We fit robots into clients' buildings. A university wants an indoor patrol and service robot that walks its corridors at night, talks to visitors by day and sends video over 5G.

1. Quantity: three a year. Clients will ask for changes in the equipment carried.
2. Cost: at most €12,000 each in parts and labour, and at most €1,500 of tooling in all.
3. Size: within 650 mm long, 520 mm wide and 1,400 mm high. It must turn round on the spot in an 800 mm corridor.
4. Mass: at most 45 kg without payload. Two people must be able to lift it.
5. Payload: 5 kg of client's equipment on a level surface.
6. Travel: at least 0.7 m/s on the level. Door sills of 12.7 mm, the half inch that accessibility rules allow, and short ramps of 1:8. It must hold on a ramp with its power off, yet roll by hand when we want it to.
7. Endurance: 5 hours on one charge at an average of 100 W.
8. Dock: our docks have two sprung contacts, 100 and 118 mm above the floor, plus at the bottom, standing 50 mm out of the dock. They give 29.2 V at 6 A.
9. Safety: a stop button, and a stop on touching anything ahead or behind, with no software in either.
10. Stability: it must not fall when pushed at its top, from any side, with 13 % of its weight (IEC 62368-1).
11. Senses: a touch screen centred 0.9 to 1.2 m up; cameras ahead, behind and on the floor just ahead; obstacles at shin height seen across the whole front, also in unlit corridors.
12. Service on site: one technician with hand tools must be able to change the battery, any wheel or a fuse without taking the upper structure off.
13. Surroundings: dry and indoors, 5 to 35 °C.

**Design reasoning**

**What the floor and the corridor ask**

1. **Load cases.** At the mass limit with payload the robot is 50 kg. A 1:8 ramp (7.1°) pulls it back with 50 × 9.81 × sin 7.1° = 61 N. For lifting I count the same 50 kg: 245 N at each side.

2. **Four driven wheels, steered by skidding.** The tyres are 140 mm, on a wheelbase of 190 and a track of 422 mm. Wheels steered as on a car can't turn on the spot in 800 mm. Two driven wheels with casters can, but lose at the sill. A 70 mm radius meets a 12.7 mm edge at 35°. With 250 N on two tyres, each needs 125 N × sin 35° × 0.07 m = 5.0 N m, and a grip of 0.7, as nothing else pushes. With four, each starts at 2.5 N m and the other axle helps.

3. **Hub motors with brakes inside.** Each gives 3 N m rated at 110 rpm, with no gearbox, shaft or separate bearings to make, which serves the cost aim.
   - Ramp: 61 N × 0.07 / 4 = 1.1 N m a wheel.
   - Turning on the spot, at a grip of 0.8: 63 N × 0.8 × 95/211 × 0.07 = 1.6 N m.
   - Sill: 2.5 N m at first. After 6 mm of climb the springs add 40 N: 103 N × sin 25.3° × 0.07 = 3.1 N m, just over the rating for a moment and well under the 8 N m peak.
   - Holding: four spring-applied brakes of 1.5 N m give 6/0.07 = 86 N against 61 N. A button on the tower's back opens them from the battery.
   - Two 6002 bearings in each hub carry under 63 N at rest.

**Keeping eight wheels on the floor**

4. **Sprung drive wheels, with four sprung casters near the ends.** On a rigid chassis the tyres would hang about 6.5 mm in the air at the foot of a 1:8 ramp. Each wheel therefore rises 13 mm and drops 5 mm; the casters' springs must give the rest. Eight springs, each compressed 6 mm at 3.3 N/mm, and the wheels' own weight put about 250 N on the tyres. The casters keep the remainder and steady the tower. Four fixed feet, 20 mm up, catch it when the casters give way.

5. **Two upright 10 mm rods for each wheel.** The wheel hangs 45 mm outboard of them. A 650 N knock gives 650 × 45 / 2 = 14.6 N m on each rod. Bushes 43 mm apart turn that into 340 N, or 2.8 MPa on 10 × 12 mm. The rods also carry the deck, so they save standoffs.

**Touching things safely**

6. **A sprung bar at each end is the last guard only.** From 0.8 m/s at 2 m/s² the robot needs 0.16 m. Two bumpers with that stroke on a 510 mm base would pass 650 mm. The bars move 10 mm, and the robot creeps at 0.15 m/s near anything it sees and always in reverse. It then stops in 0.15 × 0.01 s + 0.15²/(2 × 2) = 7.1 mm, within the 8.5 mm left after the switch opens. The switches are wired through the two boards, past their software, to the drivers' limit inputs. Either stop button cuts the contactor.

**Seeing at shin height under a tall body**

7. **The lidar stands on the deck and looks out through a 42 mm gap under the body.** On the tower's top it would look over chairs and boxes. The gap is open ahead and round both front corners, about 225° in all. A camera in the rear door covers the way back. Two sonars and two headlamps look out of the skirt, and a camera in a pod on the tower looks at the floor.

8. **A sheet body and tower over T-slot profile.** Moulded shells would use up the tooling money at once. Four 20 × 20 posts and two 20 × 40 masts take T-nuts anywhere, so changed equipment needs no new frame. The skins are 5052 aluminium, 1.5 and 2 mm. The side panels, tower skins and top plate hold about 1.6 litres of metal; in steel of the same gauge they would add 8.1 kg and pass 45 kg. The skirt is steel, low down, and welded into one ring.

9. **Lifting.** Each side handle is screwed to a plate, the plate to a bracket, and the bracket to two guide rods, so the lift reaches the chassis and bypasses the panels.

**Energy and wiring**

10. **A 25.6 V, 20 Ah lithium iron phosphate pack**, which suits the dock's 29.2 V. It fills the space between the motor drivers, with 8 mm left at each end. Two strips on the rear service panel meet the dock; their faces lie 24 mm inside the bumper's screw heads, within the contacts' 50 mm.

11. **Cables.** They are tied to plates on the drivers, to a bracket where they rise through the deck, and to two bars over router and computer. Three combs hold them between the masts. Each motor lead hangs in a loop that follows the suspension.

**Making, at three a year**

- Laser-cut and bent sheet: deck, bridges, brackets, trays, stays, panels. The large corners are rolled, with no press tools.
- Chassis: 5 mm 6061, laser cut, then drilled, reamed and tapped in a jig.
- Milled 6061: wheel carriers and axle caps. Turned: bush housings, rods, plungers, spacers.
- Milled acetal: bumper guides and feet.
- Bumper bars: 16 × 2 mm steel tube, bent, then slotted.
- Sintered PA12: camera hood, pod, stop wedge, combs. These shapes would otherwise need moulds or long milling.
- Bought: hub motors, casters, drivers, battery, computer, router, sensors, lamps, handles, profile hardware.

**Assembly**

1. Battery tray, feet and rods on the chassis; then wheels on their carriers, buffers, springs and clips.
2. Bumper guides, switches and bars.
3. Caster bridges, drivers, boards, battery and the base's cables; then the skirt.
4. Deck with posts, masts and lidar; handle brackets.
5. Front stays and front panel, computer tray, tie bars, rear stays, top plate, combs.
6. Tower band, front and back.
7. Side panels, battery plug, rear door, contactor, fuse and service panel, all from outside.

**Service**

- Two screws free a wheel, which comes out downward; its lead is tied and plugged in under the deck, so the deck must be lifted first.
- The battery is unplugged behind the rear door and comes down on its tray after six screws, with the robot raised.
- Four screws free the service panel, with all power fuses behind it.

**Check against the brief**

1. Three a year, changeable equipment: met by the T-slot frame and cut sheet.
2. Cost: not costed. Hub motors, sheet, stock profile and printed parts serve it. Parts and labour, and the tooling with the chassis' jig, must be priced against both limits before release.
3. Size: met, 575 × 518 × 1,244 mm over the bumpers' screw heads, with 2 mm of width left for paint. Turning circle 742 mm: met.
4. Mass: to be weighed. It is about 41.5 kg as drawn; the larger pack adds 4.8 kg × 7.1/20 = 1.7 kg, which leaves little below 45 kg. Lifting by two: missed as drawn, for the side handles lie below the estimated centre of gravity, so each person must steady the tower by the handle on its side. The side handles must move above it, to a height found by weighing.
5. Payload: met for 5 kg: 49 N midway between posts 289 mm apart bends an 88 mm strip of the 2 mm top plate to 60 MPa, and 5052-H32 yields at about 190. But the clear level area behind the tower is only about 94 × 189 mm; the university must say whether its equipment fits there.
6. Speed: met, 0.8 m/s. Holding on a ramp and rolling by hand: met. Sills: to be tested; the travel exceeds the sill by only 0.3 mm. Ramps: to be tested; at the foot an estimated 77 N stays on the tyres, and the robot's own feet clear the slope by only 20 − (240 − 95)/8 = 1.9 mm.
7. Endurance: missed. 512 Wh less the tenth kept for brake release gives 4.6 hours at 100 W. The pack must hold 500/0.9/25.6 = 21.7 Ah even when worn to 80 %, so 21.7/0.8 = 27.1 Ah when new, and room for it has to be worked out between the loops of the motors' leads.
8. Dock: met. The strips are centred 100 and 118 mm up, plus at the bottom, and touch the contacts with 50 − 24 = 26 mm to spare.
9. Safety: the stop button is met. One alone, 0.52 m up at the back, would be out of reach from ahead, so the tower has a second, 0.9 m up on its right side, at the front edge, where a hand reaches it from ahead too. The touch stop is missed for a table's edge, which meets the tower and not the bars, 42 mm up. Touch-sensitive edges on body and tower must cover that. For what the bars do touch it works at creep speed, with none of the robot's software in between, though the bought drivers' own firmware acts on the signal; slowing down beforehand relies on sensors and software. To keep firmware out, bars and edges must open the contactor directly, with the creep speed worked out anew for the brakes' delay. After a touch someone must then roll the robot clear and restart it by hand. The blow at full speed must be measured, and the front bar padded until it can't injure.
10. Stability: not shown yet, and to be tested. A base of 470 mm would leave 45 mm of room a side when turning. Rigid, it would take 187/1,244 = 15 % sideways, but the springs' lean would leave an estimated 12.7 % with payload. The base of 518 mm, with its wider track, takes 12.7 × 211/187 = 14.3 % and leaves 29 mm of room. Forward, the front casters sink 13 mm, and on them alone an estimated 10 % would tip it onto its bumper. Fixed feet under both ends catch it, 240 mm from the middle and 20 mm up, clear of the sills. It leans on them until the tyres next to them lift. That lean and the centre of gravity take off an estimated 45 mm. The casters at that end still push up with about 204 N, 54 mm behind the feet's edges, which takes off another 204 × 54/407 = 27 mm. So the feet hold it to (240 − 45 − 27)/1,244 = 13.5 %, barely above the 13 % asked, and on estimates. It must be worked out anew from the weighed centre of gravity, and the feet set further out, as far as the ramp allows, if it falls short.
11. Screen: met, centred at 1,046 mm. Cameras and the lidar's view across the front: met. Unlit corridors: to be tested.
12. Service: met for fuses. Missed for wheels, whose leads are plugged in under the deck; an in-line plug in each lead is the remedy, and its place in the lead's loop has to be worked out. For the battery, 116 mm high on its tray, to pass under the casters, the robot must first be raised by more than that, which would take two people by hand. A jack that fits under the skirt, and stands for the four feet, must come with it; neither is chosen yet. The jack must lift the robot by 130 mm, so that a wheel of 140 mm too can pass under the skirt, then 28 + 130 = 158 mm up, and the stands must be 20 + 130 = 150 mm high. Whether one technician manages alone with them is to be tested.
13. Surroundings: to be tested at 35 °C, with the fan in the rear door.

**Open points**

- The model that follows doesn't have these yet: plugs in the drive wheels' leads, side handles above the centre of gravity, the larger pack, the front bar's padding and the new touch stop.
- Its release waits for them.
- One technician must try the jack and stands before delivery.

design.py (build123d, millimetres) builds the pieces and their assembly, and ends with product, the parts list, where each made piece names the folder of its shop programs. Its other words: bodies: what moves as one, the first standing still; joins: how the copies of a body hold; joints: a tree, each at 0 in the pose drawn; stops: copies that meet at the end of a range; loops: pins that close a linkage; followers: pushed along until they touch; rolls: how it runs on the floor; springs: their two ends; cables: drawn only; order: each copy with the way it comes from, and how far; show: about six seconds of the product at work; along: threaded on before the wire is fixed; carries: the load of its use; yearly: how many are made in a year; spec: the ratings, loads, sizes and flows of such a product; drives: what moves each axis; tools: tool points with their payload. Part 1 of 4:

FILE: design.py
"""Indoor 5G patrol and service robot: a skid-steered base, a sheet-metal body and a tower with screen and cameras.

x is forward, y to the robot's left, z up; the origin lies on the floor under the middle of the base.
"""

import math
from collections import defaultdict

from build123d import *


UP, DOWN, FORE, AFT, LEFT, RIGHT = (0, 0, 1), (0, 0, -1), (1, 0, 0), (-1, 0, 0), (0, 1, 0), (0, -1, 0)
SIDES = (-1, 1)
FOOT = (Align.CENTER, Align.CENTER, Align.MIN)

# Materials
SHEET_ALLOY, BAR_ALLOY, PROFILE_ALLOY = "aluminium 5052-H32", "aluminium 6061-T6", "aluminium 6063-T6"
STEEL, SHEET_STEEL, TURNING_STEEL, SHAFT_STEEL, SPRING_STEEL = "mild steel S235", "steel DC01", "free-cutting steel 11SMnPb30", "hardened shaft steel", "spring steel"
BRASS, ACETAL, ACRYLIC, NYLON, RUBBER = "brass C260", "acetal (POM)", "acrylic", "PA12", "rubber"

# Sheet gauges and holes
THIN, PANEL, PLATE = 1.5, 2, 3
CLEAR = {3: 3.4, 4: 4.5, 5: 5.5, 6: 6.6}
PITCH = {3: 0.5, 4: 0.7, 5: 0.8, 6: 1}
CLINCH_HOLE = {3: 4.2, 4: 5.4, 5: 6.4}
INSERT_HOLE, INSERT_DEPTH = 4, 5.5
STUD_L, LONG_STUD_L, STUD_FLANGE, STUD_FLANGE_H = 8, 10, {3: 4.5, 5: 6.5}, 1  # weld studs ISO 13918 PT, whose flange is up to 1.4 high
STUD_BEAD, STUD_SEAT, STUD_SEAT_DEPTH = 0.25, {3: 6, 5: 8}, 1.6  # the weld round such a flange, and the counterbore or the hole in a sheet that clears both
PANEL_HOLE = {16: 16.2, 19: 19.2, 22: 22.3}
PANEL_KEY, KEY_PLAY = {16: (1.7, 17.9), 22: (3.2, 24.1)}, 0.3  # key notch to IEC 60947-5-1: its width, and the size over hole and notch
WASHER = {"Washer M5": (10, 5.3, 1), "Wave washer M4": (9, 4.3, 0.5), "Wide washer M3": (9, 3.2, 0.8), "Wide washer M4": (12, 4.3, 1), "Wide washer M5": (15, 5.3, 1.2),
          "Bar washer": (12, 4.3, 1)}
COVER_GAP = 0.5  # between a cover and the plate above it
EDGE_BREAK = 0.3  # chamfer on the cut edges that a hand meets

# Base shell
BASE_L, BASE_W, BASE_R = 510, 518, 75
SKIRT_Z, DECK_TOP = 28, 160
DECK_Z = DECK_TOP - PLATE
SKIRT_TOP, RIM_W = DECK_Z - COVER_GAP, 14  # a rim inside stiffens the top edge
SEAM = 0.3  # welded seam at the back of the skirt
CHASSIS_Z, CHASSIS_T, CHASSIS_INSET = SKIRT_Z + THIN, 5, THIN + 2
FLOOR = CHASSIS_Z + CHASSIS_T
# Four feet, 20 above the floor, catch the robot when it tips forward or back; the web is what lies under their screws' heads
END_FOOT, END_FOOT_AT, END_FOOT_EAR, END_FOOT_WEB = (28, 36, CHASSIS_Z - 20), (226, 172), 10, 4
TAB_X, TAB_W, TAB_LEG, TAB_FOOT, TAB_HOLE = (-173, 0, 173), 14, 19, 27, 20
DECK_SCREWS = [(193, 148), (229, 139)]  # the front pair, then the rear pair
LAMP_Y, LAMP_Z, LAMP_W, LAMP_H = 100, 115, 113, 26
LAMP_EAR, LAMP_EAR_DROP = 45, 22  # two ears under each lamp
SONAR_Y, SONAR_Z, SONAR_PITCH, SONAR_D, SONAR_EAR = 121, 145, 17, 13, 21
SERVICE_W, SERVICE_SILL, SERVICE_Z, SERVICE_LAP, SERVICE_SCREW_Z = 270, 70, 62, 16, (76, 144)  # service panel on the rear skirt
SERVICE_X = -BASE_L / 2 - THIN
SWITCH_AT, SOCKET_AT, SWITCH_STUD, SOCKET_FLATS = (-80, 128), (80, 128), 6, 15  # main switch and GX16 charge socket on it
STRIP_Z, STRIP_PITCH, STRIP_SCREW, PAD_T, PAD_BOSS = 109, 18, 40, 5, 8  # dock strips

WHEEL_X, WHEEL_Y, WHEEL_D, WHEEL_W = 95, 211, 140, 46
AXLE_Z = WHEEL_D / 2
AXLE_D, AXLE_FLATS = 15, 12
ROD_Y, ROD_OFFSET, ROD_D, ROD_THREAD = 166, 38, 10, 15
ROD_L = DECK_Z - FLOOR
SPIGOT_D, SPIGOT_PLAY, SPIGOT_L, SPIGOT_RELIEF, SPIGOT_THREAD = 8, 0.03, CHASSIS_T - 0.5, (7.6, 1), 12  # locates a rod in its reamed hole
HUB_WEB, HUB_COVER = 3, 17  # faces of the stator's web and the rotor's covers, from the wheel's middle
BRAKE_R, BRAKE_GAP, LINING_T = (21, 31.5), 0.3, 2  # spring-applied brake inside each hub, drawn released
CARRIER_L, CARRIER_W, CARRIER_H, CARRIER_R, NOTCH_W, CLAMP_GAP = 104, 28, 30, 6, 15.1, 0.5
CARRIER_Z = AXLE_Z - AXLE_FLATS / 2 + CLAMP_GAP
CARRIER_TOP = CARRIER_Z + CARRIER_H
NOTCH_DEPTH = AXLE_FLATS - CLAMP_GAP
CAP_L, CAP_T, CAP_R, CAP_SCREW, CAP_THREAD = 44, 10, 4, 15, 13
RUBBER_GRIP = 0.2  # a rubber ring's bore is so much under its rod
BUFFER = (18, ROD_D - RUBBER_GRIP, 10)  # outside, bore and length; 100 N/mm
# On a level floor each wheel rides on its springs, clear of both buffers: it can rise over a 12.7 sill, and drop at the foot of a 1:8 ramp
BUMP, DROOP = 13, 5
# Two plain bushes, 43 apart, take the moment of the tyre's overhang on each rod: 3 MPa under a knock of 650 N. Their friction damps the springs.
BUSH_D, BUSH_L, BUSH_PRESS, BUSH_PLAY = 12, 12, 0.04, 0.06  # ISO 3547, 10 x 12 x 12
HOUSING_D, HOUSING_L, HOUSING_COLLAR, HOUSING_BOND, LEAD_IN = 19, 55, (26, 1.5), 0.04, 0.3  # holds them, and is bonded into the carrier up to its collar
HOUSING_Z = FLOOR + BUFFER[2] + DROOP
HOUSING_TOP, SPRING_Z = HOUSING_Z + HOUSING_L, CARRIER_TOP + HOUSING_COLLAR[1]
CLIP_Z, SEAT_FLANGE, SEAT_D, SLEEVE_D, SEAT_BORE = 134, 3, 26, 20.2, 10.2
SEAT_L = CLIP_Z - HOUSING_TOP - BUMP - BUFFER[2]
# A wheel's two springs give 40 N and 6.7 N/mm, so the tyres carry 62 % of the weight and the casters stay down with the rest
WHEEL_SPRING = dict(wire=2, outer=25, active_coils=4, free_length=41, fitted_length=CLIP_Z - SEAT_FLANGE - SPRING_Z)
ECLIP = {8: (16, 1), 5: (11, 0.7)}  # DIN 6799: groove, then outside and thickness
GROOVE_PLAY = 0.05

# Casters and their bridges
# Each caster is sprung on a trailing arm, which stays on its stop up to 75 N and so steadies the tower; a sill's edge swings it back and up.
CASTER_X, CASTER_Y, CASTER_H, CASTER_D, CASTER_TRAIL, CASTER_SWEEP = 202, 70, 80, 50, 16, 51
CASTER_PLATE, CASTER_HOLES, CASTER_CROWN = (67, 48), (52, 35), 10
CASTER_ARM, CASTER_STOP, CASTER_SEAT = 28, 14, 24  # its axle lies so far behind and below the arm's pivot; likewise the stop pin and the springs' seats
CASTER_SPRING, CASTER_SPRING_Y = (12, 9.2), 21
CASTER_SWING = round(45 - math.degrees(math.asin((CASTER_ARM - BUMP) / (CASTER_ARM * math.sqrt(2)))), 1)
CASTER_PIVOT = (CASTER_ARM - CASTER_TRAIL, 0, CASTER_ARM + CASTER_D / 2 - CASTER_H)  # from the middle of the mounting face
CASTER_SPRING_X, CASTER_SPRING_Z = CASTER_PIVOT[0] - CASTER_SEAT, CASTER_PIVOT[2] - CASTER_SEAT
BRIDGE_TOP = CASTER_H + PLATE
BRIDGE_HEEL, BRIDGE_WEB, BRIDGE_NOSE, BRIDGE_W, WING_X, WING_W = 124, 150, 245, 240, 160, 316
BRIDGE_SCREWS = [(132, y) for y in (-100, 0, 100)]
STANDOFF_D, STANDOFF_L = 12, DECK_Z - BRIDGE_TOP

# Bumpers
BAR_X, BAR_Z, BAR_Y, BAR_D, BAR_WALL, BAR_R, BAR_LEG = 276, 42, 251, 16, 2, 24, 8
PLUNGER_Y, BUMPER_TRAVEL = 136, 10
GUIDE_X, GUIDE_L, GUIDE_W, GUIDE_R, GUIDE_BORE, GUIDE_TAIL_BORE, GUIDE_WALL = 215, 32, 32, 2, 10.5, 6.8, 5
GUIDE_H = 2 * (BAR_Z - FLOOR)
GUIDE_SCREWS = [(7, -9.5), (25, 9.5)]
BUMPER_SPRING = dict(wire=0.8, outer=9.4, active_coils=6, free_length=25, fitted_length=20)
COLLAR_D, STEM_D, TAIL_D, TAIL_OUT, PLUNGER_THREAD, CENTRE_HOLE = 14, 10, 6, 6, 11, 2  # the plunger behind its collar
BUMPER_BUFFER = (COLLAR_D, STEM_D - RUBBER_GRIP, 4)  # rubber ring behind the collar, which gives 2 more at the end of the stroke
# A plunger's nose passes through the tube, and the screw seats on the nose. The bar rocks between collar and washer, on a short slot as its pivot
# and a long one for the other plunger, so each plunger makes its whole stroke by itself wherever the bar is hit
NOSE_D, NOSE_HOLE, NOSE_SLOTS, BAR_FLOAT = 7, 7.2, {-PLUNGER_Y: 8, PLUNGER_Y: 9.6}, 0.3
NOSE_L, BAR_PLAY, BAR_ROCK = BAR_D + 2 * BAR_FLOAT, 0.5, round(math.degrees(math.atan(BUMPER_TRAVEL / (2 * PLUNGER_Y))), 2)
TOMMY_D, TOMMY_DEPTH = 3, 5  # a pin in this hole holds the plunger while its screw is tightened
# Lengths along the plunger, from its collar's face inward
PLUNGER_X = BAR_X - NOSE_L / 2
PLUNGER_COLLAR = PLUNGER_X - GUIDE_X - GUIDE_L - BUMPER_TRAVEL - BUMPER_BUFFER[2]
PLUNGER_CLIP = PLUNGER_X - GUIDE_X
PLUNGER_STEM = PLUNGER_CLIP - GUIDE_WALL - BUMPER_SPRING["fitted_length"]
PLUNGER_L = PLUNGER_CLIP + TAIL_OUT
LIMIT_X, LIMIT_L, LIMIT_TRAVEL, LIMIT_SCREWS = 196, 30, 12, [(-20, 4.5), (-26, -4.5)]  # bumper switch
LIMIT_LEAD_X, LIMIT_GROMMET = 180, 9  # its lead rises through the bridge, in a grommet that grips it

# Battery, drivers and boards
BATTERY = (170, 150, 100)
BATTERY_PLUG_X, BATTERY_PLUG = -66, (20, 26, 14)  # its socket faces up
XT90, XT90_NOSE, XT90_GRIP = (11, 21, 30), (8, 18, 10), 0.06  # the plug with its cap, what enters the socket, and how tightly
PLUG_WAY_X, PLUG_WAY = -81, (64, 32)  # opening in the deck for that plug and its leads
PLUG_Z = CHASSIS_Z + BATTERY[2] + BATTERY_PLUG[2]
STRAP_X, STRAP_W, STRAP_STUD, STRAP_END, FOAM_T, FOAM_SQUEEZE = 35, 30, 90, 97, 3, 1
HATCH, HATCH_SCREW, HATCH_LAP = (179, 200), (55, 112), 21  # the battery's tray closes this opening in the chassis from below
RESISTOR_Y, RESISTOR_HOLES, RESISTOR_L = -140, (18.3, 19.8), 50  # aluminium-housed 25 W size
DRIVER_X, DRIVER, DRIVER_EAR, DRIVER_PLUG_Y, DRIVER_THREADS = 108, (30, 150, 97), 82, 72, (2, 31.5)
BOARD_X, BOARD_L, POWER_BOARD_W, CONTROL_BOARD_W, BOARD_T, BOARD_POST = 192, 70, 160, 110, 1.6, 10
BOARD_Z = CASTER_H + BOARD_POST
BOARD_HOLES = [(x, y) for x in (-30, 30) for y in (-45, 45)]
GEAR_X, GEAR_Y, GEAR_Z, GEAR_W, GEAR_EAR, GEAR_FOOT = 165, 110, 122, 32, 22, (178, 196)  # contactor and main fuse face the service opening, each on a bracket
CONTACTOR_H, CONTACTOR_STUD, HOLDER_H = 31, 9, 25
MAXI, MAXI_BLADE, MAXI_PITCH, MAXI_GRIP = (8.9, 29.2, 21.6), (0.8, 8, 12.7), 16.3, 0.04  # blade fuse to ISO 8820-3, type E
RISER_X, USB_AT, TOWER_RISER_X = -168, (141, -20), 100  # cable ways
RISER = (96, 22)
LANE = 9
RISERS = dict(right_lamp=(-4, 3), display=(-3, 3), router=(-2, 3), computer=(-1, 4), stop=(0, 4), buttons=(1, 4), fan=(2, 3), release=(3, 3), left_lamp=(4, 3))  # lane and diameter
# Cable ties pass through holes that lie half a lane to each side of their cable
TIE_HOLE, TIE_W, TIE_T, TIE_STRIP = 5, 2.5, 1, 16
TIE_X, TIE_TOP, TIE_PLATE_Y, MOTOR_TIE = 126, FLOOR + DRIVER[2] + PLATE, 124, (80, 93)  # a tie plate lies on each driver
DUCT = dict(plus=(-5.5, 4), minus=(-4.5, 4), bus=(2.5, 4), release=(4.5, 4), link=(5.5, 6))  # lane and diameter of what runs over the battery
BATTERY_LANES, RESISTOR_LANES = (12.5, -0.5), (-11.5, -12.5)
RISER_FACE, RISER_TIE_Z, RISER_FOOT = RISER_X + 2, 178, (-149, 62)  # a bracket on the deck takes the risers' weight and pull off the board's plugs
TIE_BAR_Z, TIE_BAR_SCREW_Z, LIDAR_TIE_X, CAMERA_TIE_X = 338, 318, 115, -52
# Where the sockets stand on the two boards
POWER_SOCKETS = {name: (RISER_X + BOARD_X, LANE * lane) for name, (lane, _) in RISERS.items()}
POWER_SOCKETS |= dict(supply=(-5, -70), coil=(24, -73), right_bumper=(BOARD_X - LIMIT_LEAD_X, -73), left_bumper=(BOARD_X - LIMIT_LEAD_X, 73),
                      socket=(-28, 32), dock=(-28, 16), pack=(-6, 71), link=(9, 52), brakes=(27, 62))
PEG_D, PEGS = 3, dict(supply=(8, -2.1), pack=(6.2, -1.6))  # the locating pegs of two Mega-Fit headers
CONTROL_SOCKETS = dict(link=(-27, 24), bus=(-27, -1), usb=(-34, USB_AT[1]), right_bumper=(-16, -48), left_bumper=(-16, 48),
                       right_sonar=(0, -48), left_sonar=(0, 48), right_lamp=(13, -48), left_lamp=(13, 48))

# Body
BODY_REAR, BODY_FRONT, BODY_W, BODY_R = -200, 240, 372, 56
BODY_Z, BODY_TOP, OVERHANG = 161, 480, 2
ROOF = BODY_TOP + PANEL
GAP_X, GAP_Z, FRONT_W = 131, 202, 200
FLANGE, FLANGE_HOLE, FLANGE_Z, PIN_D, PIN_L, PIN_KNURL = 20, 12, (215, 341, 466), 4, 10, 0.2  # the side panels' pins enter the front panel's flanges
DOOR_W, DOOR_LAP, DOOR_Z, FAN_Z, FAN_HOLES = 200, 20, (185, 320, 455), 400, 71.5
VENT_Z, VENT_L, VENT_W, VENT_TURN, VENT_SLANT = (272, 328, 384), 66, 10, 40, 45
HANDLE_X, HANDLE_Y, HANDLE_Z, HANDLE_D, HANDLE_SLOT, HANDLE_SLOT_TOP = (-95, 88), 224, 189, 15, 19, 203
HANDLE_END, HANDLE_SCREW_Z, HANDLE_PLATE_Z = 15, 173, 164  # a handle's plate is screwed to its bracket through the slots
HEAD_ROOM, NUT_ROOM = 12, 10  # holes in the bracket for what stands behind that plate
SIDE_SCREW_Z = (188, 451)
BODY_IN = BODY_W / 2 - THIN
STAY_Z, STAY_FLANGE, STAY_HOLE, STAY_NOSE_W, STAY_TAPER, STAY_STUD_Y = (226, 440), 22, 14, 180, (60, 95), (-70, 0, 70)  # two stays from the masts to the front panel
REAR_STAY_H, REAR_STAY_END = 30, 12  # four stays from the rear posts to the door's corner screws
REAR_CAMERA_Z = 225  # in the door
PROFILE, SLOT_DEPTH, CORE_D, CORE_THREAD = 20, 6.1, 4.2, 16  # 20 series T-slot profile, slot 6
SIDE_SPACER = 30  # between post and side panel
POST_X, POST_Y, POST_L = (-132, 39), BODY_W / 2 - THIN - SIDE_SPACER - PROFILE / 2, BODY_TOP - DECK_TOP
BRACKET, BRACKET_HOLE = 28, 18  # corner brackets of the frame
LIDAR_X, LIDAR_HOLES = 210, 42
TRAY_X, TRAY_Z, TRAY_LIP, TRAY_SCREW_Z = (-155, 60), 250, 30, 230
LOW_PORTS = (-2, 1, 3)  # the lanes of the computer's ports for control board, lidar and rear camera
ROUTER_X, ROUTER, COMPUTER_X, COMPUTER, BOX_EAR = -105, (90, 132, 44), 5, (100, 132, 52), (30, 73)

# Rear deck
CONSOLE_X, CONSOLE_W, TRIM_X, TRIM_W = (-199, 47), 152, -150, 19
CONSOLE_TOP = ROOF + PANEL
CONSOLE_STUDS = [(x, y) for x in (-60, 35) for y in (-60, 60)]
BUTTON_X = (-126, -92, -58)
ANTENNA_X, ANTENNA_Y, ANTENNA_SCREW = -160, 59, 16
ANTENNA_LEAD_X, ANTENNA_LEAD_D = -113, 16  # grommet that passes an SMA plug
WEDGE_X, WEDGE_W, WEDGE_BACK, WEDGE_RISE, WEDGE_BLEND, WEDGE_SCREW = -199, 36, 17, 21, 1.2, (-192, 11)
STOP_TRAVEL, FRONT_STOP_AT = 3, (131, 905)  # the second stop button stands on the tower's right side, at the front edge

# Tower
TOWER_REAR, TOWER_FRONT, TOWER_W, TOWER_TOP, TOWER_R = 51, 148, 204, 1192, 20
FACE_X = TOWER_FRONT - PANEL
MAST_X, MAST_TOP = 95, 1110  # two 20 x 40 profiles
MAST_Y, MAST_L, SLOT_X = TOWER_W / 2 - THIN - PROFILE / 2, MAST_TOP - DECK_TOP, MAST_X + PROFILE / 2
BAND_SCREW_Z, GRIP_Z, GRIP_SPAN, GRIP_SCREW, GRIP_OUT = (558, 786, 1046), 790, 160, 94, 28
SPACER_Z, BACK_SCREW_Z = (520, 810, 1095), (545, 835, 1070)
SPACER_D, SPACER_THREAD, SPACER_L = 15, 12, FACE_X - MAST_X - PROFILE
BACK_SPACER = MAST_X - PROFILE - TOWER_REAR - PANEL
COMB_Z, COMB_W, COMB_T, COMB_EAR, COMB_PLAY, COMB_PINCH = (380, 640, 940), 24, 5, 14, 0.6, 0.8
TOWER_LANES = {-4.5: 3, -3.5: 3, -2.5: 5, -1.5: 4, -0.5: 3.5, 0.5: 4, 1.5: 3, 2.5: 3, 3.5: 3, 4.5: 3}  # the diameter of the cable in each lane
RELEASE_Z = 860  # the brake release button, on the tower's back between the handles
MARKER_Z = 1141
SCREEN_Z, SCREEN_W, SCREEN_H, SCREEN_R, SCREEN_EAR = 1046, 127, 236, 10, (79, 96)
STEREO_Z, STEREO_W, STEREO_H, STEREO_EAR = 911, 65, 15, 58
MIC_Z, MIC_COUNT, MIC_PITCH, MIC_EAR = 894, 11, 8, 54
SPEAKER_Z, SPEAKER_HOLES = 1000, 56
POD_Z, POD_W, POD_NOSE_W, POD_OUT, POD_SHOULDER, POD_H, POD_TILT, POD_WALL, POD_FLOOR = 785, 152, 132, 33, 20, 90, 38, 2.5, 7
POD_WINDOW, POD_WINDOW_AT, POD_EAR, POD_SCREW = (30, 122), 23, 67, (68, 846)
GASKET_T = 3
HOOD_X, HOOD_W, HOOD_H, HOOD_R, HOOD_KNEE, HOOD_WALL = 56, 112, 52, 12, 30, 3.5
HOOD_SCREW, CAMERA_X, CAMERA_SCREW, CAMERA_LEAD_X, CAMERA_LEAD_D, LENS_Z = (96, 44), 112, 12, 83, 25, 1219  # the lead's grommet passes a USB-A plug


# ---------------------------------------------------------------- sketching aids

def front_view(x, bottom=0):
    """A plane across the robot, drawn in y and height; the piece's z = 0 lies at that bottom height."""
    return Plane((x, 0, -bottom), x_dir=LEFT, z_dir=FORE)


def side_view(y, bottom=0):
    """A plane along the robot, drawn in x and height."""
    return Plane((0, y, -bottom), x_dir=FORE, z_dir=RIGHT)


def pairs(x, y):
    return [(x, -y), (x, y)]


def square(x, y, side):
    return [(x + i * side / 2, y + j * side / 2) for i in SIDES for j in SIDES]


def circles(points, d, mode=Mode.SUBTRACT):
    with Locations(*points):
        Circle(d / 2, mode=mode)


def span(x0, x1, y0, y1, r=0, mode=Mode.ADD):
    """A rectangle between its edges."""
    with Locations(((x0 + x1) / 2, (y0 + y1) / 2)):
        RectangleRounded(x1 - x0, y1 - y0, r, mode=mode) if r else Rectangle(x1 - x0, y1 - y0, mode=mode)


def outline(points):
    """A polygon through (x, y) or, for a rounded corner, (x, y, radius)."""
    flat = [p[:2] for p in points]
    clockwise = sum(a[0] * b[1] - b[0] * a[1] for a, b in zip(flat, flat[1:] + flat[:1])) < 0
    with BuildSketch() as sketch:
        Polygon(*(flat[::-1] if clockwise else flat), align=None)
        for x, y, radius in (p for p in points if len(p) == 3):
            fillet(sketch.vertices().sort_by_distance((x, y, 0))[0], radius)
    return sketch.sketch


def bent(corners, thickness):
    """Section of a sheet with square bends. One face runs through the corners (x, y, inside radius); the metal lies to its left."""
    points = [Vector(*c[:2]) for c in corners]
    ways = [(b - a).normalized() for a, b in zip(points, points[1:])]
    lefts = [Vector(-w.Y, w.X) * thickness for w in ways]
    face, back = [corners[0][:2]], [tuple(points[0] + lefts[0])[:2]]
    for k, (x, y, radius) in enumerate(corners[1:-1]):
        outside = ways[k].cross(ways[k + 1]).Z > 0
        face.append((x, y, radius + thickness * outside))
        back.append((*tuple(points[k + 1] + lefts[k] + lefts[k + 1])[:2], radius + thickness * (not outside)))
    return outline([*face, corners[-1][:2], tuple(points[-1] + lefts[-1])[:2], *back[::-1]])


def turned(profile):
    """A solid of revolution about z, through (radius, z) corners."""
    with BuildPart() as part:
        with BuildSketch(Plane.XZ):
            add(outline(profile))
        revolve(axis=Axis.Z)
    return part.part


def tapped_hole(d, depth):
    """The room of a blind tapped hole below z = 0, drilled three pitches deeper than its thread."""
    core, floor = (d - PITCH[d]) / 2, depth + 3 * PITCH[d]
    return turned([(0, 0), (d / 2, 0), (d / 2, -depth), (core, -depth), (core, -floor), (0, -floor - core / math.tan(math.radians(70)))])


def block(size, x=0, y=0, z=0, mode=Mode.ADD):
    """A box standing on (x, y, z)."""
    with Locations((x, y, z)):
        Box(*size, align=FOOT, mode=mode)


def peg(d, height, points=((0, 0),), z=0, mode=Mode.ADD):
    """Cylinders standing on the height z."""
    with Locations(*[(x, y, z) for x, y in points]):
        Cylinder(d / 2, height, align=FOOT, mode=mode)


def stud_seats(points, d=3):
    """Counterbores on z = 0 that clear the flanges of weld studs."""
    peg(STUD_SEAT[d], STUD_SEAT_DEPTH, points, mode=Mode.SUBTRACT)


def keyed_hole(d):
    """A panel hole with its key notch toward +x."""
    width, overall = PANEL_KEY[d]
    with BuildSketch() as hole:
        Circle(PANEL_HOLE[d] / 2)
        span(0, overall - PANEL_HOLE[d] / 2, -width / 2, width / 2)
    return hole.sketch


def key_lug(d, length):
    """The lug that stands in that notch, behind a collar on z = 0."""
    width, overall = PANEL_KEY[d]
    reach = overall - PANEL_HOLE[d] / 2 - KEY_PLAY
    block((reach, width - KEY_PLAY, length), reach / 2, z=-length)


def tie_holes(lanes, u=0):
    """The holes on both sides of the cables in those lanes, in a row at u."""
    return [(u, LANE * k) for k in sorted({lane + j / 2 for lane in lanes for j in SIDES})]


def at(point, way=UP, across=None):
    """The place of a copy: its origin, its z and its x."""
    return Plane(point, x_dir=across or (LEFT if abs(way[0]) > 0.5 else FORE), z_dir=way).location


def spot(place, x=0, y=0, z=0):
    """Where a point of a placed copy lies."""
    return tuple(round(v, 3) for v in (place * Pos(x, y, z)).position)


# ---------------------------------------------------------------- stations in the base, the body and the tower

ENDS = [Rot(0, 0, 0), Rot(0, 0, 180)]  # the front, and the rear turned about
CORNERS = [(i, j) for i in (1, -1) for j in SIDES]
CORNER_NAMES = ["front right", "front left", "rear right", "rear left"]
PLUNGER_NAMES = ["pivot plunger", "slot plunger"]
RODS = [(i * WHEEL_X + k * ROD_OFFSET, j * ROD_Y) for i, j in CORNERS for k in SIDES]
GUIDES = [end * Pos(GUIDE_X, j * PLUNGER_Y, FLOOR) for end in ENDS for j in SIDES]
LIMITS = [end * Pos(LIMIT_X, j * PLUNGER_Y, FLOOR) for end in ENDS for j in SIDES]
TABS = [Pos(x, j * (BASE_W / 2 - THIN), FLOOR) * Rot(0, 0, -90 * j) for j in SIDES for x in TAB_X]
STANDOFFS = [(i * x, j * y) for i, (x, y) in zip((1, -1), DECK_SCREWS) for j in SIDES]
STRAP_STUDS = [p for i in SIDES for p in pairs(i * STRAP_X, STRAP_STUD)]
HATCH_SCREWS = [p for i in (-1, 0, 1) for p in pairs(i * HATCH_SCREW[0], HATCH_SCREW[1])]
END_FOOT_SCREWS = [(i * END_FOOT_AT[0], j * END_FOOT_AT[1] + k * END_FOOT_EAR) for i, j in CORNERS for k in SIDES]
SERVICE_SCREWS = [(j * (SERVICE_W + SERVICE_LAP) / 2, z) for j in SIDES for z in SERVICE_SCREW_Z]
RESISTOR_EARS = [(k * RESISTOR_HOLES[0] / 2, k * RESISTOR_HOLES[1] / 2) for k in SIDES]
RESISTOR_SCREWS = [(x, RESISTOR_Y + y) for x, y in RESISTOR_EARS]
DRIVER_SCREWS = [p for i in SIDES for p in pairs(i * DRIVER_X, DRIVER_EAR)]
CASTER_EARS = [p for i in SIDES for p in pairs(i * CASTER_HOLES[0] / 2, CASTER_HOLES[1] / 2)]
CASTER_SCREWS = [(CASTER_X + x, j * CASTER_Y + y) for j in SIDES for x, y in CASTER_EARS]
GEAR_SCREWS = [p for x in GEAR_FOOT for p in pairs(x, GEAR_Y)]
GEAR_EARS = [(-GEAR_EAR, 0), (GEAR_EAR, 0)]
RISER_LANES = [lane for lane, _ in RISERS.values()]
CHASSIS_THREADS = {
    3: [spot(limit, *p)[:2] for limit in LIMITS for p in LIMIT_SCREWS] + RESISTOR_SCREWS,
    4: [spot(guide, *p)[:2] for guide in GUIDES for p in GUIDE_SCREWS] + [spot(tab, TAB_HOLE)[:2] for tab in TABS] + DRIVER_SCREWS + END_FOOT_SCREWS,
    5: [spot(end, *p)[:2] for end in ENDS for p in BRIDGE_SCREWS],
}
SKIRT_STUDS = [(j * y + k * ear, z) for y, z, ear in ((LAMP_Y, LAMP_Z - LAMP_EAR_DROP, LAMP_EAR), (SONAR_Y, SONAR_Z, SONAR_EAR)) for j in SIDES for k in SIDES]
STRIP_SCREWS = [(j * STRIP_SCREW, k * STRIP_PITCH / 2) for k in SIDES for j in SIDES]
LIDAR_EYES = [at((18.5, j * 7, 33), FORE) for j in SIDES]
POSTS = [p for x in POST_X for p in pairs(x, POST_Y)]
MAST_CORES = [p for k in SIDES for p in pairs(MAST_X + k * PROFILE / 2, MAST_Y)]
FOOT_SCREWS = pairs(MAST_X + PROFILE + BRACKET_HOLE, MAST_Y)
ROOF_SCREWS = pairs(SLOT_X, MAST_Y - PROFILE / 2 - BRACKET_HOLE)
BOX_SCREWS = [p for x in (ROUTER_X, COMPUTER_X) for k in SIDES for p in pairs(x + k * BOX_EAR[0], BOX_EAR[1])]
ANTENNA_SCREWS = [p for k in SIDES for p in pairs(ANTENNA_X + k * ANTENNA_SCREW, ANTENNA_Y)]
DOOR_SCREWS = [(j * (DOOR_W - DOOR_LAP) / 2, z) for j in SIDES for z in DOOR_Z]
STAYED_SCREWS = [p for p in DOOR_SCREWS if p[1] != DOOR_Z[1]]
MIDDLE_SCREWS = [p for p in DOOR_SCREWS if p[1] == DOOR_Z[1]]
DOOR_STUDS = [(j * STEREO_EAR, REAR_CAMERA_Z) for j in SIDES]
FACE_STUDS = [(j * y, z) for j in SIDES for y, z in ((SCREEN_EAR[0], SCREEN_Z - SCREEN_EAR[1]), (SCREEN_EAR[0], SCREEN_Z + SCREEN_EAR[1]), (STEREO_EAR, STEREO_Z), (MIC_EAR, MIC_Z))]
SPACERS = [(j * MAST_Y, z) for j in SIDES for z in SPACER_Z]
BACK_SCREWS = [(j * MAST_Y, z) for j in SIDES for z in BACK_SCREW_Z]
GRIP_SCREW_Z = (GRIP_Z - GRIP_SCREW, GRIP_Z + GRIP_SCREW)
# The stop button's seat on its wedge, and the floor camera's window and the lid on the pod
STOP_SEAT = Plane((WEDGE_RISE / 2, 0, WEDGE_BACK + WEDGE_RISE / 2), x_dir=LEFT, z_dir=(-1, 0, 1))
TILT_COS, TILT_SIN = math.cos(math.radians(POD_TILT)), math.sin(math.radians(POD_TILT))
POD_UNDERSIDE = Plane((POD_WINDOW_AT * TILT_COS, 0, POD_WINDOW_AT * TILT_SIN), x_dir=(TILT_COS, 0, TILT_SIN), z_dir=(-TILT_SIN, 0, TILT_COS))
POD_SLOPE = Plane((0, 0, POD_H), x_dir=(TILT_SIN, 0, -TILT_COS), z_dir=(TILT_COS, 0, TILT_SIN))


# ---------------------------------------------------------------- base: made pieces

def make_chassis():
    length, width = BASE_L - 2 * CHASSIS_INSET, BASE_W - 2 * CHASSIS_INSET
    with BuildPart() as part:
        with BuildSketch() as plan:
            RectangleRounded(length, width, BASE_R - CHASSIS_INSET)
            with Locations(*[(i * WHEEL_X, j * WHEEL_Y) for i, j in CORNERS]):
                RectangleRounded(WHEEL_D + 4, WHEEL_W + 8, 5, mode=Mode.SUBTRACT)
            with Locations(*[(i * WHEEL_X, j * (ROD_Y + 3)) for i, j in CORNERS]):  # axle and cap come out downward with the wheel
                RectangleRounded(CAP_L + 4, CARRIER_W + 18, 5, mode=Mode.SUBTRACT)
            RectangleRounded(*HATCH, 2, mode=Mode.SUBTRACT)
            circles(HATCH_SCREWS, CLINCH_HOLE[4])
            with Locations((-CASTER_X, 0), (CASTER_X, 0)):
                SlotCenterToCenter(2 * CASTER_Y, 2 * CASTER_SWEEP, rotation=90, mode=Mode.SUBTRACT)
            with Locations((-length / 2, 0), (length / 2, 0)):
                Rectangle(length - 2 * CASTER_X, 2 * CASTER_Y + 70, mode=Mode.SUBTRACT)
            circles(RODS, SPIGOT_D)
            for d, points in CHASSIS_THREADS.items():
                circles(points, d)
        extrude(amount=CHASSIS_T)
    return part.part


def make_end_foot():
    """z = 0 lies against the chassis' underside; the screws' heads are sunk in it."""
    length, width, height = END_FOOT
    with BuildPart() as part:
        with BuildSketch():
            RectangleRounded(length, width, 4)
        extrude(amount=-height)
        peg(CLEAR[4], height, pairs(0, END_FOOT_EAR), z=-height, mode=Mode.SUBTRACT)
        peg(9, height - END_FOOT_WEB, pairs(0, END_FOOT_EAR), z=-height, mode=Mode.SUBTRACT)
    return part.part


def make_skirt():
    x, y, r = BASE_L / 2, BASE_W / 2, BASE_R - THIN
    with BuildPart() as part:
        with BuildSketch():
            add(bent([(-x, -SEAM / 2), (-x, -y, r), (x, -y, r), (x, y, r), (-x, y, r), (-x, SEAM / 2)], THIN))
        extrude(amount=SKIRT_TOP - SKIRT_Z)
        with BuildSketch(front_view(0, SKIRT_Z)):
            with Locations(*[(j * PLUNGER_Y, SKIRT_Z) for j in SIDES]):
                SlotCenterToCenter(2 * (BAR_Z - SKIRT_Z), COLLAR_D + 2, rotation=90)
        extrude(amount=x, both=True, mode=Mode.SUBTRACT)
        with BuildSketch(front_view(x, SKIRT_Z)):
            with Locations(*[(j * LAMP_Y, LAMP_Z) for j in SIDES]):
                RectangleRounded(LAMP_W, LAMP_H, 1)
            circles([(j * SONAR_Y + k * SONAR_PITCH / 2, SONAR_Z) for j in SIDES for k in SIDES], SONAR_D + 0.6, Mode.ADD)
        extrude(amount=-THIN, mode=Mode.SUBTRACT)
        with BuildSketch(front_view(-x, SKIRT_Z)):
            span(-SERVICE_W / 2, SERVICE_W / 2, SERVICE_SILL, DECK_TOP + 10, 5)
            circles(SERVICE_SCREWS, CLINCH_HOLE[4], Mode.ADD)
        extrude(amount=THIN, mode=Mode.SUBTRACT)
    return part.part


def make_skirt_rim():
    with BuildPart() as part:
        with BuildSketch():
            for inset, mode in ((THIN, Mode.ADD), (THIN + RIM_W, Mode.SUBTRACT)):
                RectangleRounded(BASE_L - 2 * inset, BASE_W - 2 * inset, BASE_R - inset, mode=mode)
        extrude(amount=THIN)
    return part.part


def socket_hole():
    """Its two flats keep the charge socket from turning with the plug's ring."""
    with BuildSketch() as hole:
        Circle(PANEL_HOLE[16] / 2)
        Rectangle(SOCKET_FLATS + KEY_PLAY, 2 * PANEL_HOLE[16], mode=Mode.INTERSECT)
    return hole.sketch


def make_service_panel():
    y = SERVICE_W / 2 + SERVICE_LAP
    with BuildPart() as part:
        with BuildSketch(front_view(0, SERVICE_Z)):
            span(-y, y, SERVICE_Z, SKIRT_TOP, 4)
            circles(SERVICE_SCREWS, CLEAR[4] + 1)
            with Locations(SWITCH_AT):
                add(keyed_hole(22), mode=Mode.SUBTRACT)
            with Locations(SOCKET_AT):
                add(socket_hole(), mode=Mode.SUBTRACT)
            circles([(u, STRIP_Z + v) for u, v in STRIP_SCREWS], PAD_BOSS + 0.8)
        extrude(amount=THIN)
    return part.part


def make_skirt_tab():
    with BuildPart() as part:
        with BuildSketch(Plane.XZ):
            add(bent([(0, TAB_LEG), (0, 0, THIN), (TAB_FOOT, 0)], THIN))
        extrude(amount=TAB_W / 2, both=True)
        peg(CLEAR[4] + 0.5, THIN, [(TAB_HOLE, 0)], mode=Mode.SUBTRACT)
    return part.part


def make_deck():
    with BuildPart() as part:
        with BuildSketch():
            RectangleRounded(BASE_L, BASE_W, BASE_R)
            circles(RODS + STANDOFFS, CLEAR[6])
            circles(POSTS + MAST_CORES, CLEAR[5])
            circles(FOOT_SCREWS, CLINCH_HOLE[5])
            circles(square(LIDAR_X, 0, LIDAR_HOLES), CLEAR[3])
            circles([USB_AT], RISER[1])
            circles(pairs(*RISER_FOOT), CLINCH_HOLE[4])
            circles(tie_holes([LOW_PORTS[1]], LIDAR_TIE_X), TIE_HOLE)
            with Locations((RISER_X, 0)):
                SlotOverall(*RISER, rotation=90, mode=Mode.SUBTRACT)
            with Locations((PLUG_WAY_X, 0)):
                SlotOverall(*PLUG_WAY, mode=Mode.SUBTRACT)
        extrude(amount=PLATE)
    return part.part


def make_caster_bridge():
    with BuildPart() as part:
        with BuildSketch(side_view(0, FLOOR)):
            add(bent([(BRIDGE_HEEL, FLOOR), (BRIDGE_WEB, FLOOR, 4), (BRIDGE_WEB, CASTER_H, 4), (BRIDGE_NOSE, CASTER_H)], PLATE))
        extrude(amount=BRIDGE_W / 2, both=True)
        with BuildSketch(Plane.XY.offset(CASTER_H - FLOOR)):
            span(WING_X, BRIDGE_NOSE, -WING_W / 2, WING_W / 2, 5)
        extrude(amount=PLATE)
        with BuildSketch():
            circles(BRIDGE_SCREWS, CLEAR[5], Mode.ADD)
            circles(CASTER_SCREWS, CLINCH_HOLE[5], Mode.ADD)
            circles(GEAR_SCREWS, CLINCH_HOLE[4], Mode.ADD)
            circles([(BOARD_X + x, y) for x, y in BOARD_HOLES], CLINCH_HOLE[3], Mode.ADD)
            circles([p for screw in DECK_SCREWS for p in pairs(*screw)], CLEAR[6], Mode.ADD)
            circles(pairs(LIMIT_LEAD_X, PLUNGER_Y), LIMIT_GROMMET, Mode.ADD)
        extrude(amount=BRIDGE_TOP - FLOOR, mode=Mode.SUBTRACT)
    return part.part


def make_gear_bracket():
    """x = 0 is the face that carries the contactor or the fuse holder, and z = 0 stands on the bridge."""
    with BuildPart() as part:
        with BuildSketch(side_view(0, BRIDGE_TOP)):
            add(bent([(-PLATE, GEAR_Z + GEAR_EAR + 8), (-PLATE, BRIDGE_TOP, 4), (GEAR_FOOT[1] - GEAR_X + 7, BRIDGE_TOP)], PLATE))
        extrude(amount=GEAR_W / 2, both=True)
        peg(CLEAR[4], PLATE, [(x - GEAR_X, 0) for x in GEAR_FOOT], mode=Mode.SUBTRACT)
        with BuildSketch(front_view(0, BRIDGE_TOP)):
            circles([(0, GEAR_Z + k * GEAR_EAR) for k in SIDES], CLINCH_HOLE[4], Mode.ADD)
        extrude(amount=-PLATE, mode=Mode.SUBTRACT)
    return part.part


def make_tie_plate():
    """It lies on the front driver, and turned about on the rear one; its two arms reach under the motors' leads."""
    front, back, (tie_x, tie_y), arm = TIE_X + 6, TIE_X + 6 - TIE_STRIP, MOTOR_TIE, 11
    half = [(DRIVER_X - 6, 45, 2), (back, 45, 2), (back, tie_y - arm, 2), (tie_x - 7, tie_y - arm, 2), (tie_x - 7, tie_y + arm, 2), (back, tie_y + arm, 2),
            (back, TIE_PLATE_Y, 2), (front, TIE_PLATE_Y, 2)]
    lanes = [k * lane for lane in (*(lane for lane, _ in DUCT.values()), *BATTERY_LANES, *RESISTOR_LANES) for k in SIDES]
    with BuildPart() as part:
        with BuildSketch():
            add(outline(half + [(x, -y, r) for x, y, r in half[::-1]]))
            circles(tie_holes(lanes, TIE_X), TIE_HOLE)
            circles([p for k in SIDES for p in pairs(tie_x, tie_y + k * LANE / 2)], TIE_HOLE)
            circles(pairs(DRIVER_X + DRIVER_THREADS[0], DRIVER_THREADS[1]), CLEAR[4])
        extrude(amount=PLATE)
    return part.part


def pillar(d, length, thread, depth, through=False):
    """A round bar with chamfered ends, both tapped."""
    with BuildPart() as part:
        peg(d, length)
        chamfer(part.edges().filter_by(GeomType.CIRCLE), 0.5)
        with Locations(at((0, 0, length)), at((0, 0, 0), DOWN)):
            add(tapped_hole(thread, depth), mode=Mode.SUBTRACT)
        if through:
            peg(thread - PITCH[thread], length, mode=Mode.SUBTRACT)
    return part.part


def make_deck_standoff():
    return pillar(STANDOFF_D, STANDOFF_L, 6, ROD_THREAD)


def make_guide_rod():
    """z = 0 is the shoulder that stands on the chassis."""
    rod, spigot, neck, relief = ROD_D / 2, (SPIGOT_D - SPIGOT_PLAY) / 2, SPIGOT_RELIEF[0] / 2, SPIGOT_RELIEF[1]
    with BuildPart() as part:
        add(turned([(0, -SPIGOT_L), (spigot - 0.5, -SPIGOT_L), (spigot, 0.5 - SPIGOT_L), (spigot, -relief), (neck, -relief), (neck, 0),
                    (rod, 0), (rod, ROD_L - 0.5), (rod - 0.5, ROD_L), (0, ROD_L)]))
        with Locations((0, 0, ROD_L)):
            add(tapped_hole(6, ROD_THREAD), mode=Mode.SUBTRACT)
        with Locations(at((0, 0, -SPIGOT_L), DOWN)):
            add(tapped_hole(5, SPIGOT_THREAD), mode=Mode.SUBTRACT)
        with BuildSketch(Plane.XY.offset(CLIP_Z - FLOOR)):  # groove for DIN 6799 8
            Circle(ROD_D)
            Circle(8 / 2, mode=Mode.SUBTRACT)
        extrude(amount=ECLIP[8][1] + GROOVE_PLAY, mode=Mode.SUBTRACT)
    return part.part


def make_carrier():
    """It is fitted with its notch downward, and rests on the axle."""
    with BuildPart() as part:
        with BuildSketch():
            RectangleRounded(CARRIER_L, CARRIER_W, CARRIER_R)
            circles([(-ROD_OFFSET, 0), (ROD_OFFSET, 0)], HOUSING_D)
        extrude(amount=CARRIER_H)
        chamfer([e for e in part.edges().filter_by(GeomType.CIRCLE) if abs(e.radius - HOUSING_D / 2) < 0.01], LEAD_IN)
        block((NOTCH_W, CARRIER_W, NOTCH_DEPTH), z=CARRIER_H - NOTCH_DEPTH, mode=Mode.SUBTRACT)
        with Locations((-CAP_SCREW, 0, CARRIER_H), (CAP_SCREW, 0, CARRIER_H)):
            add(tapped_hole(6, CAP_THREAD), mode=Mode.SUBTRACT)
    return part.part


def make_bush_housing():
    """z = 0 is the collar's underside, which lies on the carrier; the wheel spring stands on the collar, and a bush is pressed flush into each end."""
    bore, outside, (collar, lip) = BUSH_D / 2, (HOUSING_D - HOUSING_BOND) / 2, HOUSING_COLLAR
    foot, top = HOUSING_Z - CARRIER_TOP, HOUSING_TOP - CARRIER_TOP
    return turned([(bore + LEAD_IN, foot), (outside - 0.5, foot), (outside, foot + 0.5), (outside, 0), (collar / 2, 0), (collar / 2, lip), (outside, lip),
                   (outside, top - 0.5), (outside - 0.5, top), (bore + LEAD_IN, top), (bore, top - LEAD_IN), (bore, foot + LEAD_IN)])


def make_axle_cap():
    with BuildPart() as part:
        with BuildSketch():
            RectangleRounded(CAP_L, CARRIER_W, CAP_R)
            circles([(-CAP_SCREW, 0), (CAP_SCREW, 0)], CLEAR[6])
        extrude(amount=CAP_T)
    return part.part


def make_spring_seat():
    """The flange lies under the E-clip, from z = 0 down; the sleeve guides the spring and backs the bump buffer."""
    bore, sleeve = SEAT_BORE / 2, SLEEVE_D / 2
    return turned([(bore, 0), (SEAT_D / 2, 0), (SEAT_D / 2, -SEAT_FLANGE), (sleeve, -SEAT_FLANGE), (sleeve, 0.5 - SEAT_L), (sleeve - 0.5, -SEAT_L), (bore, -SEAT_L)])


def ring(outer, inner, height):
    with BuildPart() as part:
        with BuildSketch():
            Circle(outer / 2)
            Circle(inner / 2, mode=Mode.SUBTRACT)
        extrude(amount=height)
    return part.part


def coil(spring):
    return ring(spring["outer"], spring["outer"] - 2 * spring["wire"], spring["fitted_length"])


def make_wheel_spring():
    return coil(WHEEL_SPRING)


def make_bumper_spring():
    return coil(BUMPER_SPRING)


def make_bumper_bar():
    back = -BAR_R - BAR_LEG
    with BuildPart() as part:
        with BuildLine() as path:
            FilletPolyline((back, -BAR_Y), (0, -BAR_Y), (0, BAR_Y), (back, BAR_Y), radius=BAR_R)
        with BuildSketch(Plane((back, -BAR_Y, 0), z_dir=FORE)):
            Circle(BAR_D / 2)
            Circle(BAR_D / 2 - BAR_WALL, mode=Mode.SUBTRACT)
        sweep(path=path.line)
        with BuildSketch(Plane.YZ):
            for y, length in NOSE_SLOTS.items():
                with Locations((y, 0)):
                    SlotOverall(length, NOSE_HOLE)
        extrude(amount=BAR_D, both=True, mode=Mode.SUBTRACT)
    return part.part


def make_plunger():
    """z = 0 is the collar's face; the collar with its buffer is the inward stop, an E-clip DIN 6799 5 on the tail the outward one."""
    nose, collar, stem, tail, groove = NOSE_D / 2, COLLAR_D / 2, STEM_D / 2, TAIL_D / 2, PLUNGER_CLIP + ECLIP[5][1] + GROOVE_PLAY
    with BuildPart() as part:
        add(turned([(0, NOSE_L), (nose - LEAD_IN, NOSE_L), (nose, NOSE_L - LEAD_IN), (nose, 0), (collar - 0.5, 0), (collar, -0.5), (collar, -PLUNGER_COLLAR),
                    (stem, -PLUNGER_COLLAR), (stem, 0.5 - PLUNGER_STEM), (stem - 0.5, -PLUNGER_STEM),
                    (tail, -PLUNGER_STEM), (tail, -PLUNGER_CLIP), (2.5, -PLUNGER_CLIP), (2.5, -groove), (tail, -groove), (tail, 0.5 - PLUNGER_L), (tail - 0.5, -PLUNGER_L),
                    (CENTRE_HOLE * math.tan(math.radians(30)), -PLUNGER_L), (0, CENTRE_HOLE - PLUNGER_L)]))
        with Locations((0, 0, NOSE_L)):
            add(tapped_hole(4, PLUNGER_THREAD), mode=Mode.SUBTRACT)
        with Locations(at((collar, 0, -PLUNGER_COLLAR / 2), AFT)):
            peg(TOMMY_D, TOMMY_DEPTH, mode=Mode.SUBTRACT)
    return part.part


def make_bumper_guide():
    bore, tail = GUIDE_BORE / 2, GUIDE_TAIL_BORE / 2
    with BuildPart() as part:
        with BuildSketch():
            span(0, GUIDE_L, -GUIDE_W / 2, GUIDE_W / 2, GUIDE_R)
            circles(GUIDE_SCREWS, CLEAR[4])
        extrude(amount=GUIDE_H)
        with Locations(at((0, 0, GUIDE_H / 2), FORE)):
            add(turned([(0, 0), (tail, 0), (tail, GUIDE_WALL), (bore, GUIDE_WALL), (bore, GUIDE_L - 0.5), (bore + 0.5, GUIDE_L), (0, GUIDE_L)]), mode=Mode.SUBTRACT)
    return part.part


def make_battery_tray():
    """z = 0 lies against the chassis' underside."""
    x = BATTERY[0] / 2 + 0.5
    with BuildPart() as part:
        with BuildSketch(Plane.XZ):
            add(bent([(x, 20), (x, 0, PANEL), (-x, 0, PANEL), (-x, 20)], PANEL))
        extrude(amount=STRAP_END, both=True)
        with BuildSketch():
            RectangleRounded(2 * x - 12, HATCH[1] + 2 * HATCH_LAP, 6)
        extrude(amount=-PANEL)
        peg(5, PANEL, STRAP_STUDS, z=-PANEL, mode=Mode.SUBTRACT)
        peg(CLEAR[4] + 0.5, PANEL, HATCH_SCREWS, z=-PANEL, mode=Mode.SUBTRACT)
    return part.part


def make_battery_strap():
    y, top = BATTERY[1] / 2 + 0.5, BATTERY[2] + FOAM_T - FOAM_SQUEEZE
    with BuildPart() as part:
        with BuildSketch(Plane.YZ):
            add(bent([(-STRAP_END, 0), (-y, 0, PANEL), (-y, top, PANEL), (y, top, PANEL), (y, 0, PANEL), (STRAP_END, 0)], PANEL))
        extrude(amount=STRAP_W / 2, both=True)
        peg(CLEAR[6], PANEL, pairs(0, STRAP_STUD), mode=Mode.SUBTRACT)
    return part.part

def make_charge_pad():
    """Insulates the dock strips; its bosses reach through the service panel."""
    with BuildPart() as part:
        with BuildSketch():
            RectangleRounded(2 * STRIP_SCREW + 36, 2 * STRIP_PITCH + 6, 6)
        extrude(amount=PAD_T)
        chamfer(part.edges().group_by(Axis.Z)[-1], 1.5)
        peg(PAD_BOSS, THIN - 0.3, STRIP_SCREWS, z=0.3 - THIN)
        peg(CLEAR[4], PAD_T + THIN, STRIP_SCREWS, z=-THIN, mode=Mode.SUBTRACT)
    return part.part


def make_charge_strip():
    with BuildPart() as part:
        with BuildSketch():
            SlotOverall(2 * STRIP_SCREW + 24, 12)
            circles([(-STRIP_SCREW, 0), (STRIP_SCREW, 0)], CLEAR[4])
        extrude(amount=PANEL)
    return part.part


def make_charge_backing():
    with BuildPart() as part:
        with BuildSketch():
            RectangleRounded(2 * STRIP_SCREW + 20, 2 * STRIP_PITCH, 4)
            circles(STRIP_SCREWS, CLEAR[4])
        extrude(amount=PLATE)
    return part.part


def bare_board(width, pegs=()):
    with BuildPart() as part:
        with BuildSketch():
            Rectangle(BOARD_L, width)
            circles(BOARD_HOLES, 3.2)
            if pegs:
                circles(pegs, PEG_D)
        extrude(amount=BOARD_T)
    return part.part


def make_power_board():
    return bare_board(POWER_BOARD_W, [(POWER_SOCKETS[name][0] + k * x, POWER_SOCKETS[name][1] + y) for name, (x, y) in PEGS.items() for k in SIDES])


def make_control_board():
    return bare_board(CONTROL_BOARD_W)


# ---------------------------------------------------------------- body: made pieces

def profile_outline(cells):
    """The rim of a T-slot profile that is one cell wide and so many long."""
    half, shift = PROFILE / 2, (cells - 1) * PROFILE / 2
    slot = [(-3.1, 0), (-3.1, 1.8), (-5.5, 1.8), (-5.5, 3.4), (-2.8, SLOT_DEPTH), (2.8, SLOT_DEPTH), (5.5, 3.4), (5.5, 1.8), (3.1, 1.8), (3.1, 0)]
    centres = [PROFILE * k - shift for k in range(cells)]
    lower = [(0.6 - half - shift, -half), *[(c + along, depth - half) for c in centres for along, depth in slot], (half + shift - 0.6, -half)]
    end = [(half + shift, 0.6 - half), *[(half + shift - depth, along) for along, depth in slot], (half + shift, half - 0.6)]
    return [*lower, *end, *[(-x, -y) for x, y in lower + end]]


MAST_VOID = [(-6.1, -2.8), (-2.7, -6.2), (-2.7, -8.2), (2.7, -8.2), (2.7, -6.2), (6.1, -2.8), (6.1, 2.8), (2.7, 6.2), (2.7, 8.2), (-2.7, 8.2), (-2.7, 6.2), (-6.1, 2.8)]


def make_post():
    with BuildPart() as part:
        with BuildSketch():
            add(outline(profile_outline(1)))
            Circle(CORE_D / 2, mode=Mode.SUBTRACT)
        extrude(amount=POST_L)
        for z in (0, POST_L - CORE_THREAD):
            peg(5, CORE_THREAD, z=z, mode=Mode.SUBTRACT)
    return part.part


def make_mast():
    cores = [(-PROFILE / 2, 0), (PROFILE / 2, 0)]
    with BuildPart() as part:
        with BuildSketch():
            add(outline(profile_outline(2)))
            add(outline(MAST_VOID), mode=Mode.SUBTRACT)
            circles(cores, CORE_D)
        extrude(amount=MAST_L)
        peg(5, CORE_THREAD, cores, mode=Mode.SUBTRACT)
        with BuildSketch(front_view(0, DECK_TOP)):
            circles([(0, z) for z in SPACER_Z], CLEAR[5], Mode.ADD)
        extrude(amount=PROFILE, both=True, mode=Mode.SUBTRACT)
    return part.part


def handle_bracket():
    """The right one. It stands on two guide rods and carries the handle's plate."""
    y, x0, x1 = PLATE - BODY_IN, HANDLE_X[0] - HANDLE_END, HANDLE_X[1] + HANDLE_END
    with BuildPart() as part:
        with BuildSketch(front_view(x0, DECK_TOP)):
            add(bent([(y, HANDLE_Z + HANDLE_END), (y, DECK_TOP, 4), (10 - ROD_Y, DECK_TOP)], PLATE))
        extrude(amount=x1 - x0)
        peg(CLEAR[6], PLATE, [(k * (WHEEL_X - ROD_OFFSET), -ROD_Y) for k in SIDES], mode=Mode.SUBTRACT)
        with BuildSketch(side_view(y, DECK_TOP)):
            circles([(x, HANDLE_SCREW_Z) for x in HANDLE_X], CLINCH_HOLE[5], Mode.ADD)
            circles([(x, HANDLE_Z) for x in HANDLE_X], HEAD_ROOM, Mode.ADD)
            circles([(POST_X[1], SIDE_SCREW_Z[0])], NUT_ROOM, Mode.ADD)
        extrude(amount=-PLATE, mode=Mode.SUBTRACT)
    return part.part


def make_handle_plate():
    """It carries a lifting handle and the side panel's lower screw, and comes off with the panel."""
    with BuildPart() as part:
        with BuildSketch(side_view(0, HANDLE_PLATE_Z)):
            span(HANDLE_X[0] - HANDLE_END, HANDLE_X[1] + HANDLE_END, HANDLE_PLATE_Z, HANDLE_Z + HANDLE_END, 3)
            circles([(x, HANDLE_Z) for x in HANDLE_X], CLEAR[6])
            circles([(x, HANDLE_SCREW_Z) for x in HANDLE_X], CLEAR[5] + 0.5)
            circles([(POST_X[1], SIDE_SCREW_Z[0])], CLINCH_HOLE[4])
        extrude(amount=PLATE / 2, both=True)
    return part.part


def make_front_stay():
    """A Z whose web stands edge-on behind the front panel; x = 0 lies on the masts, and z = 0 is the web's underside."""
    length, y, nose = BODY_FRONT - THIN - MAST_X - PROFILE, MAST_Y + PROFILE / 2, STAY_NOSE_W / 2
    edge = [(0, y), (STAY_TAPER[0], y), (STAY_TAPER[1], nose), (length, nose)]
    with BuildPart() as part:
        with BuildSketch(Plane.XZ):
            add(bent([(PANEL, PANEL - STAY_FLANGE), (PANEL, 0, PANEL), (length, 0, PANEL), (length, STAY_FLANGE)], PANEL))
        extrude(amount=y, both=True)
        extrude(outline([*edge, *[(u, -v) for u, v in edge[::-1]]]), amount=STAY_FLANGE, both=True, mode=Mode.INTERSECT)
        with BuildSketch(front_view(0)):
            circles([(j * MAST_Y, PANEL - STAY_HOLE) for j in SIDES], CLEAR[5], Mode.ADD)
            circles([(v, STAY_HOLE) for v in STAY_STUD_Y], STUD_SEAT[3], Mode.ADD)
        extrude(amount=length, mode=Mode.SUBTRACT)
    return part.part


def make_rear_stay():
    """The right one, which is turned over for the left; z = 0 is its middle."""
    x, y = BODY_REAR + THIN, PROFILE / 2 - POST_Y
    with BuildPart() as part:
        with BuildSketch():
            add(bent([(x, DOOR_LAP - DOOR_W / 2), (x, y, 4), (POST_X[0] + REAR_STAY_END, y)], PLATE))
        extrude(amount=REAR_STAY_H / 2, both=True)
        with Locations(at((x, (DOOR_LAP - DOOR_W) / 2, 0), FORE)):
            peg(CLINCH_HOLE[4], PLATE, mode=Mode.SUBTRACT)
        with Locations(at((POST_X[0], y, 0), LEFT)):
            peg(CLEAR[5], PLATE, mode=Mode.SUBTRACT)
    return part.part


def mirrored(piece):
    with BuildPart() as part:
        add(piece)
        mirror(about=Plane.XZ, mode=Mode.REPLACE)
    return part.part


def make_right_handle_bracket():
    return handle_bracket()


def make_left_handle_bracket():
    return mirrored(handle_bracket())


def make_computer_tray():
    y = POST_Y - PROFILE / 2
    with BuildPart() as part:
        with BuildSketch(front_view(TRAY_X[0])):
            add(bent([(y, -TRAY_LIP), (y, 0, 4), (-y, 0, 4), (-y, -TRAY_LIP)], PLATE))
        extrude(amount=TRAY_X[1] - TRAY_X[0])
        peg(CLINCH_HOLE[4], PLATE, BOX_SCREWS, z=-PLATE, mode=Mode.SUBTRACT)
        peg(TIE_HOLE, PLATE, tie_holes([LOW_PORTS[2]], CAMERA_TIE_X), z=-PLATE, mode=Mode.SUBTRACT)
        with BuildSketch(side_view(0, TRAY_Z)):
            circles([(x, TRAY_SCREW_Z) for x in POST_X], CLEAR[5], Mode.ADD)
        extrude(amount=y, both=True, mode=Mode.SUBTRACT)
    return part.part
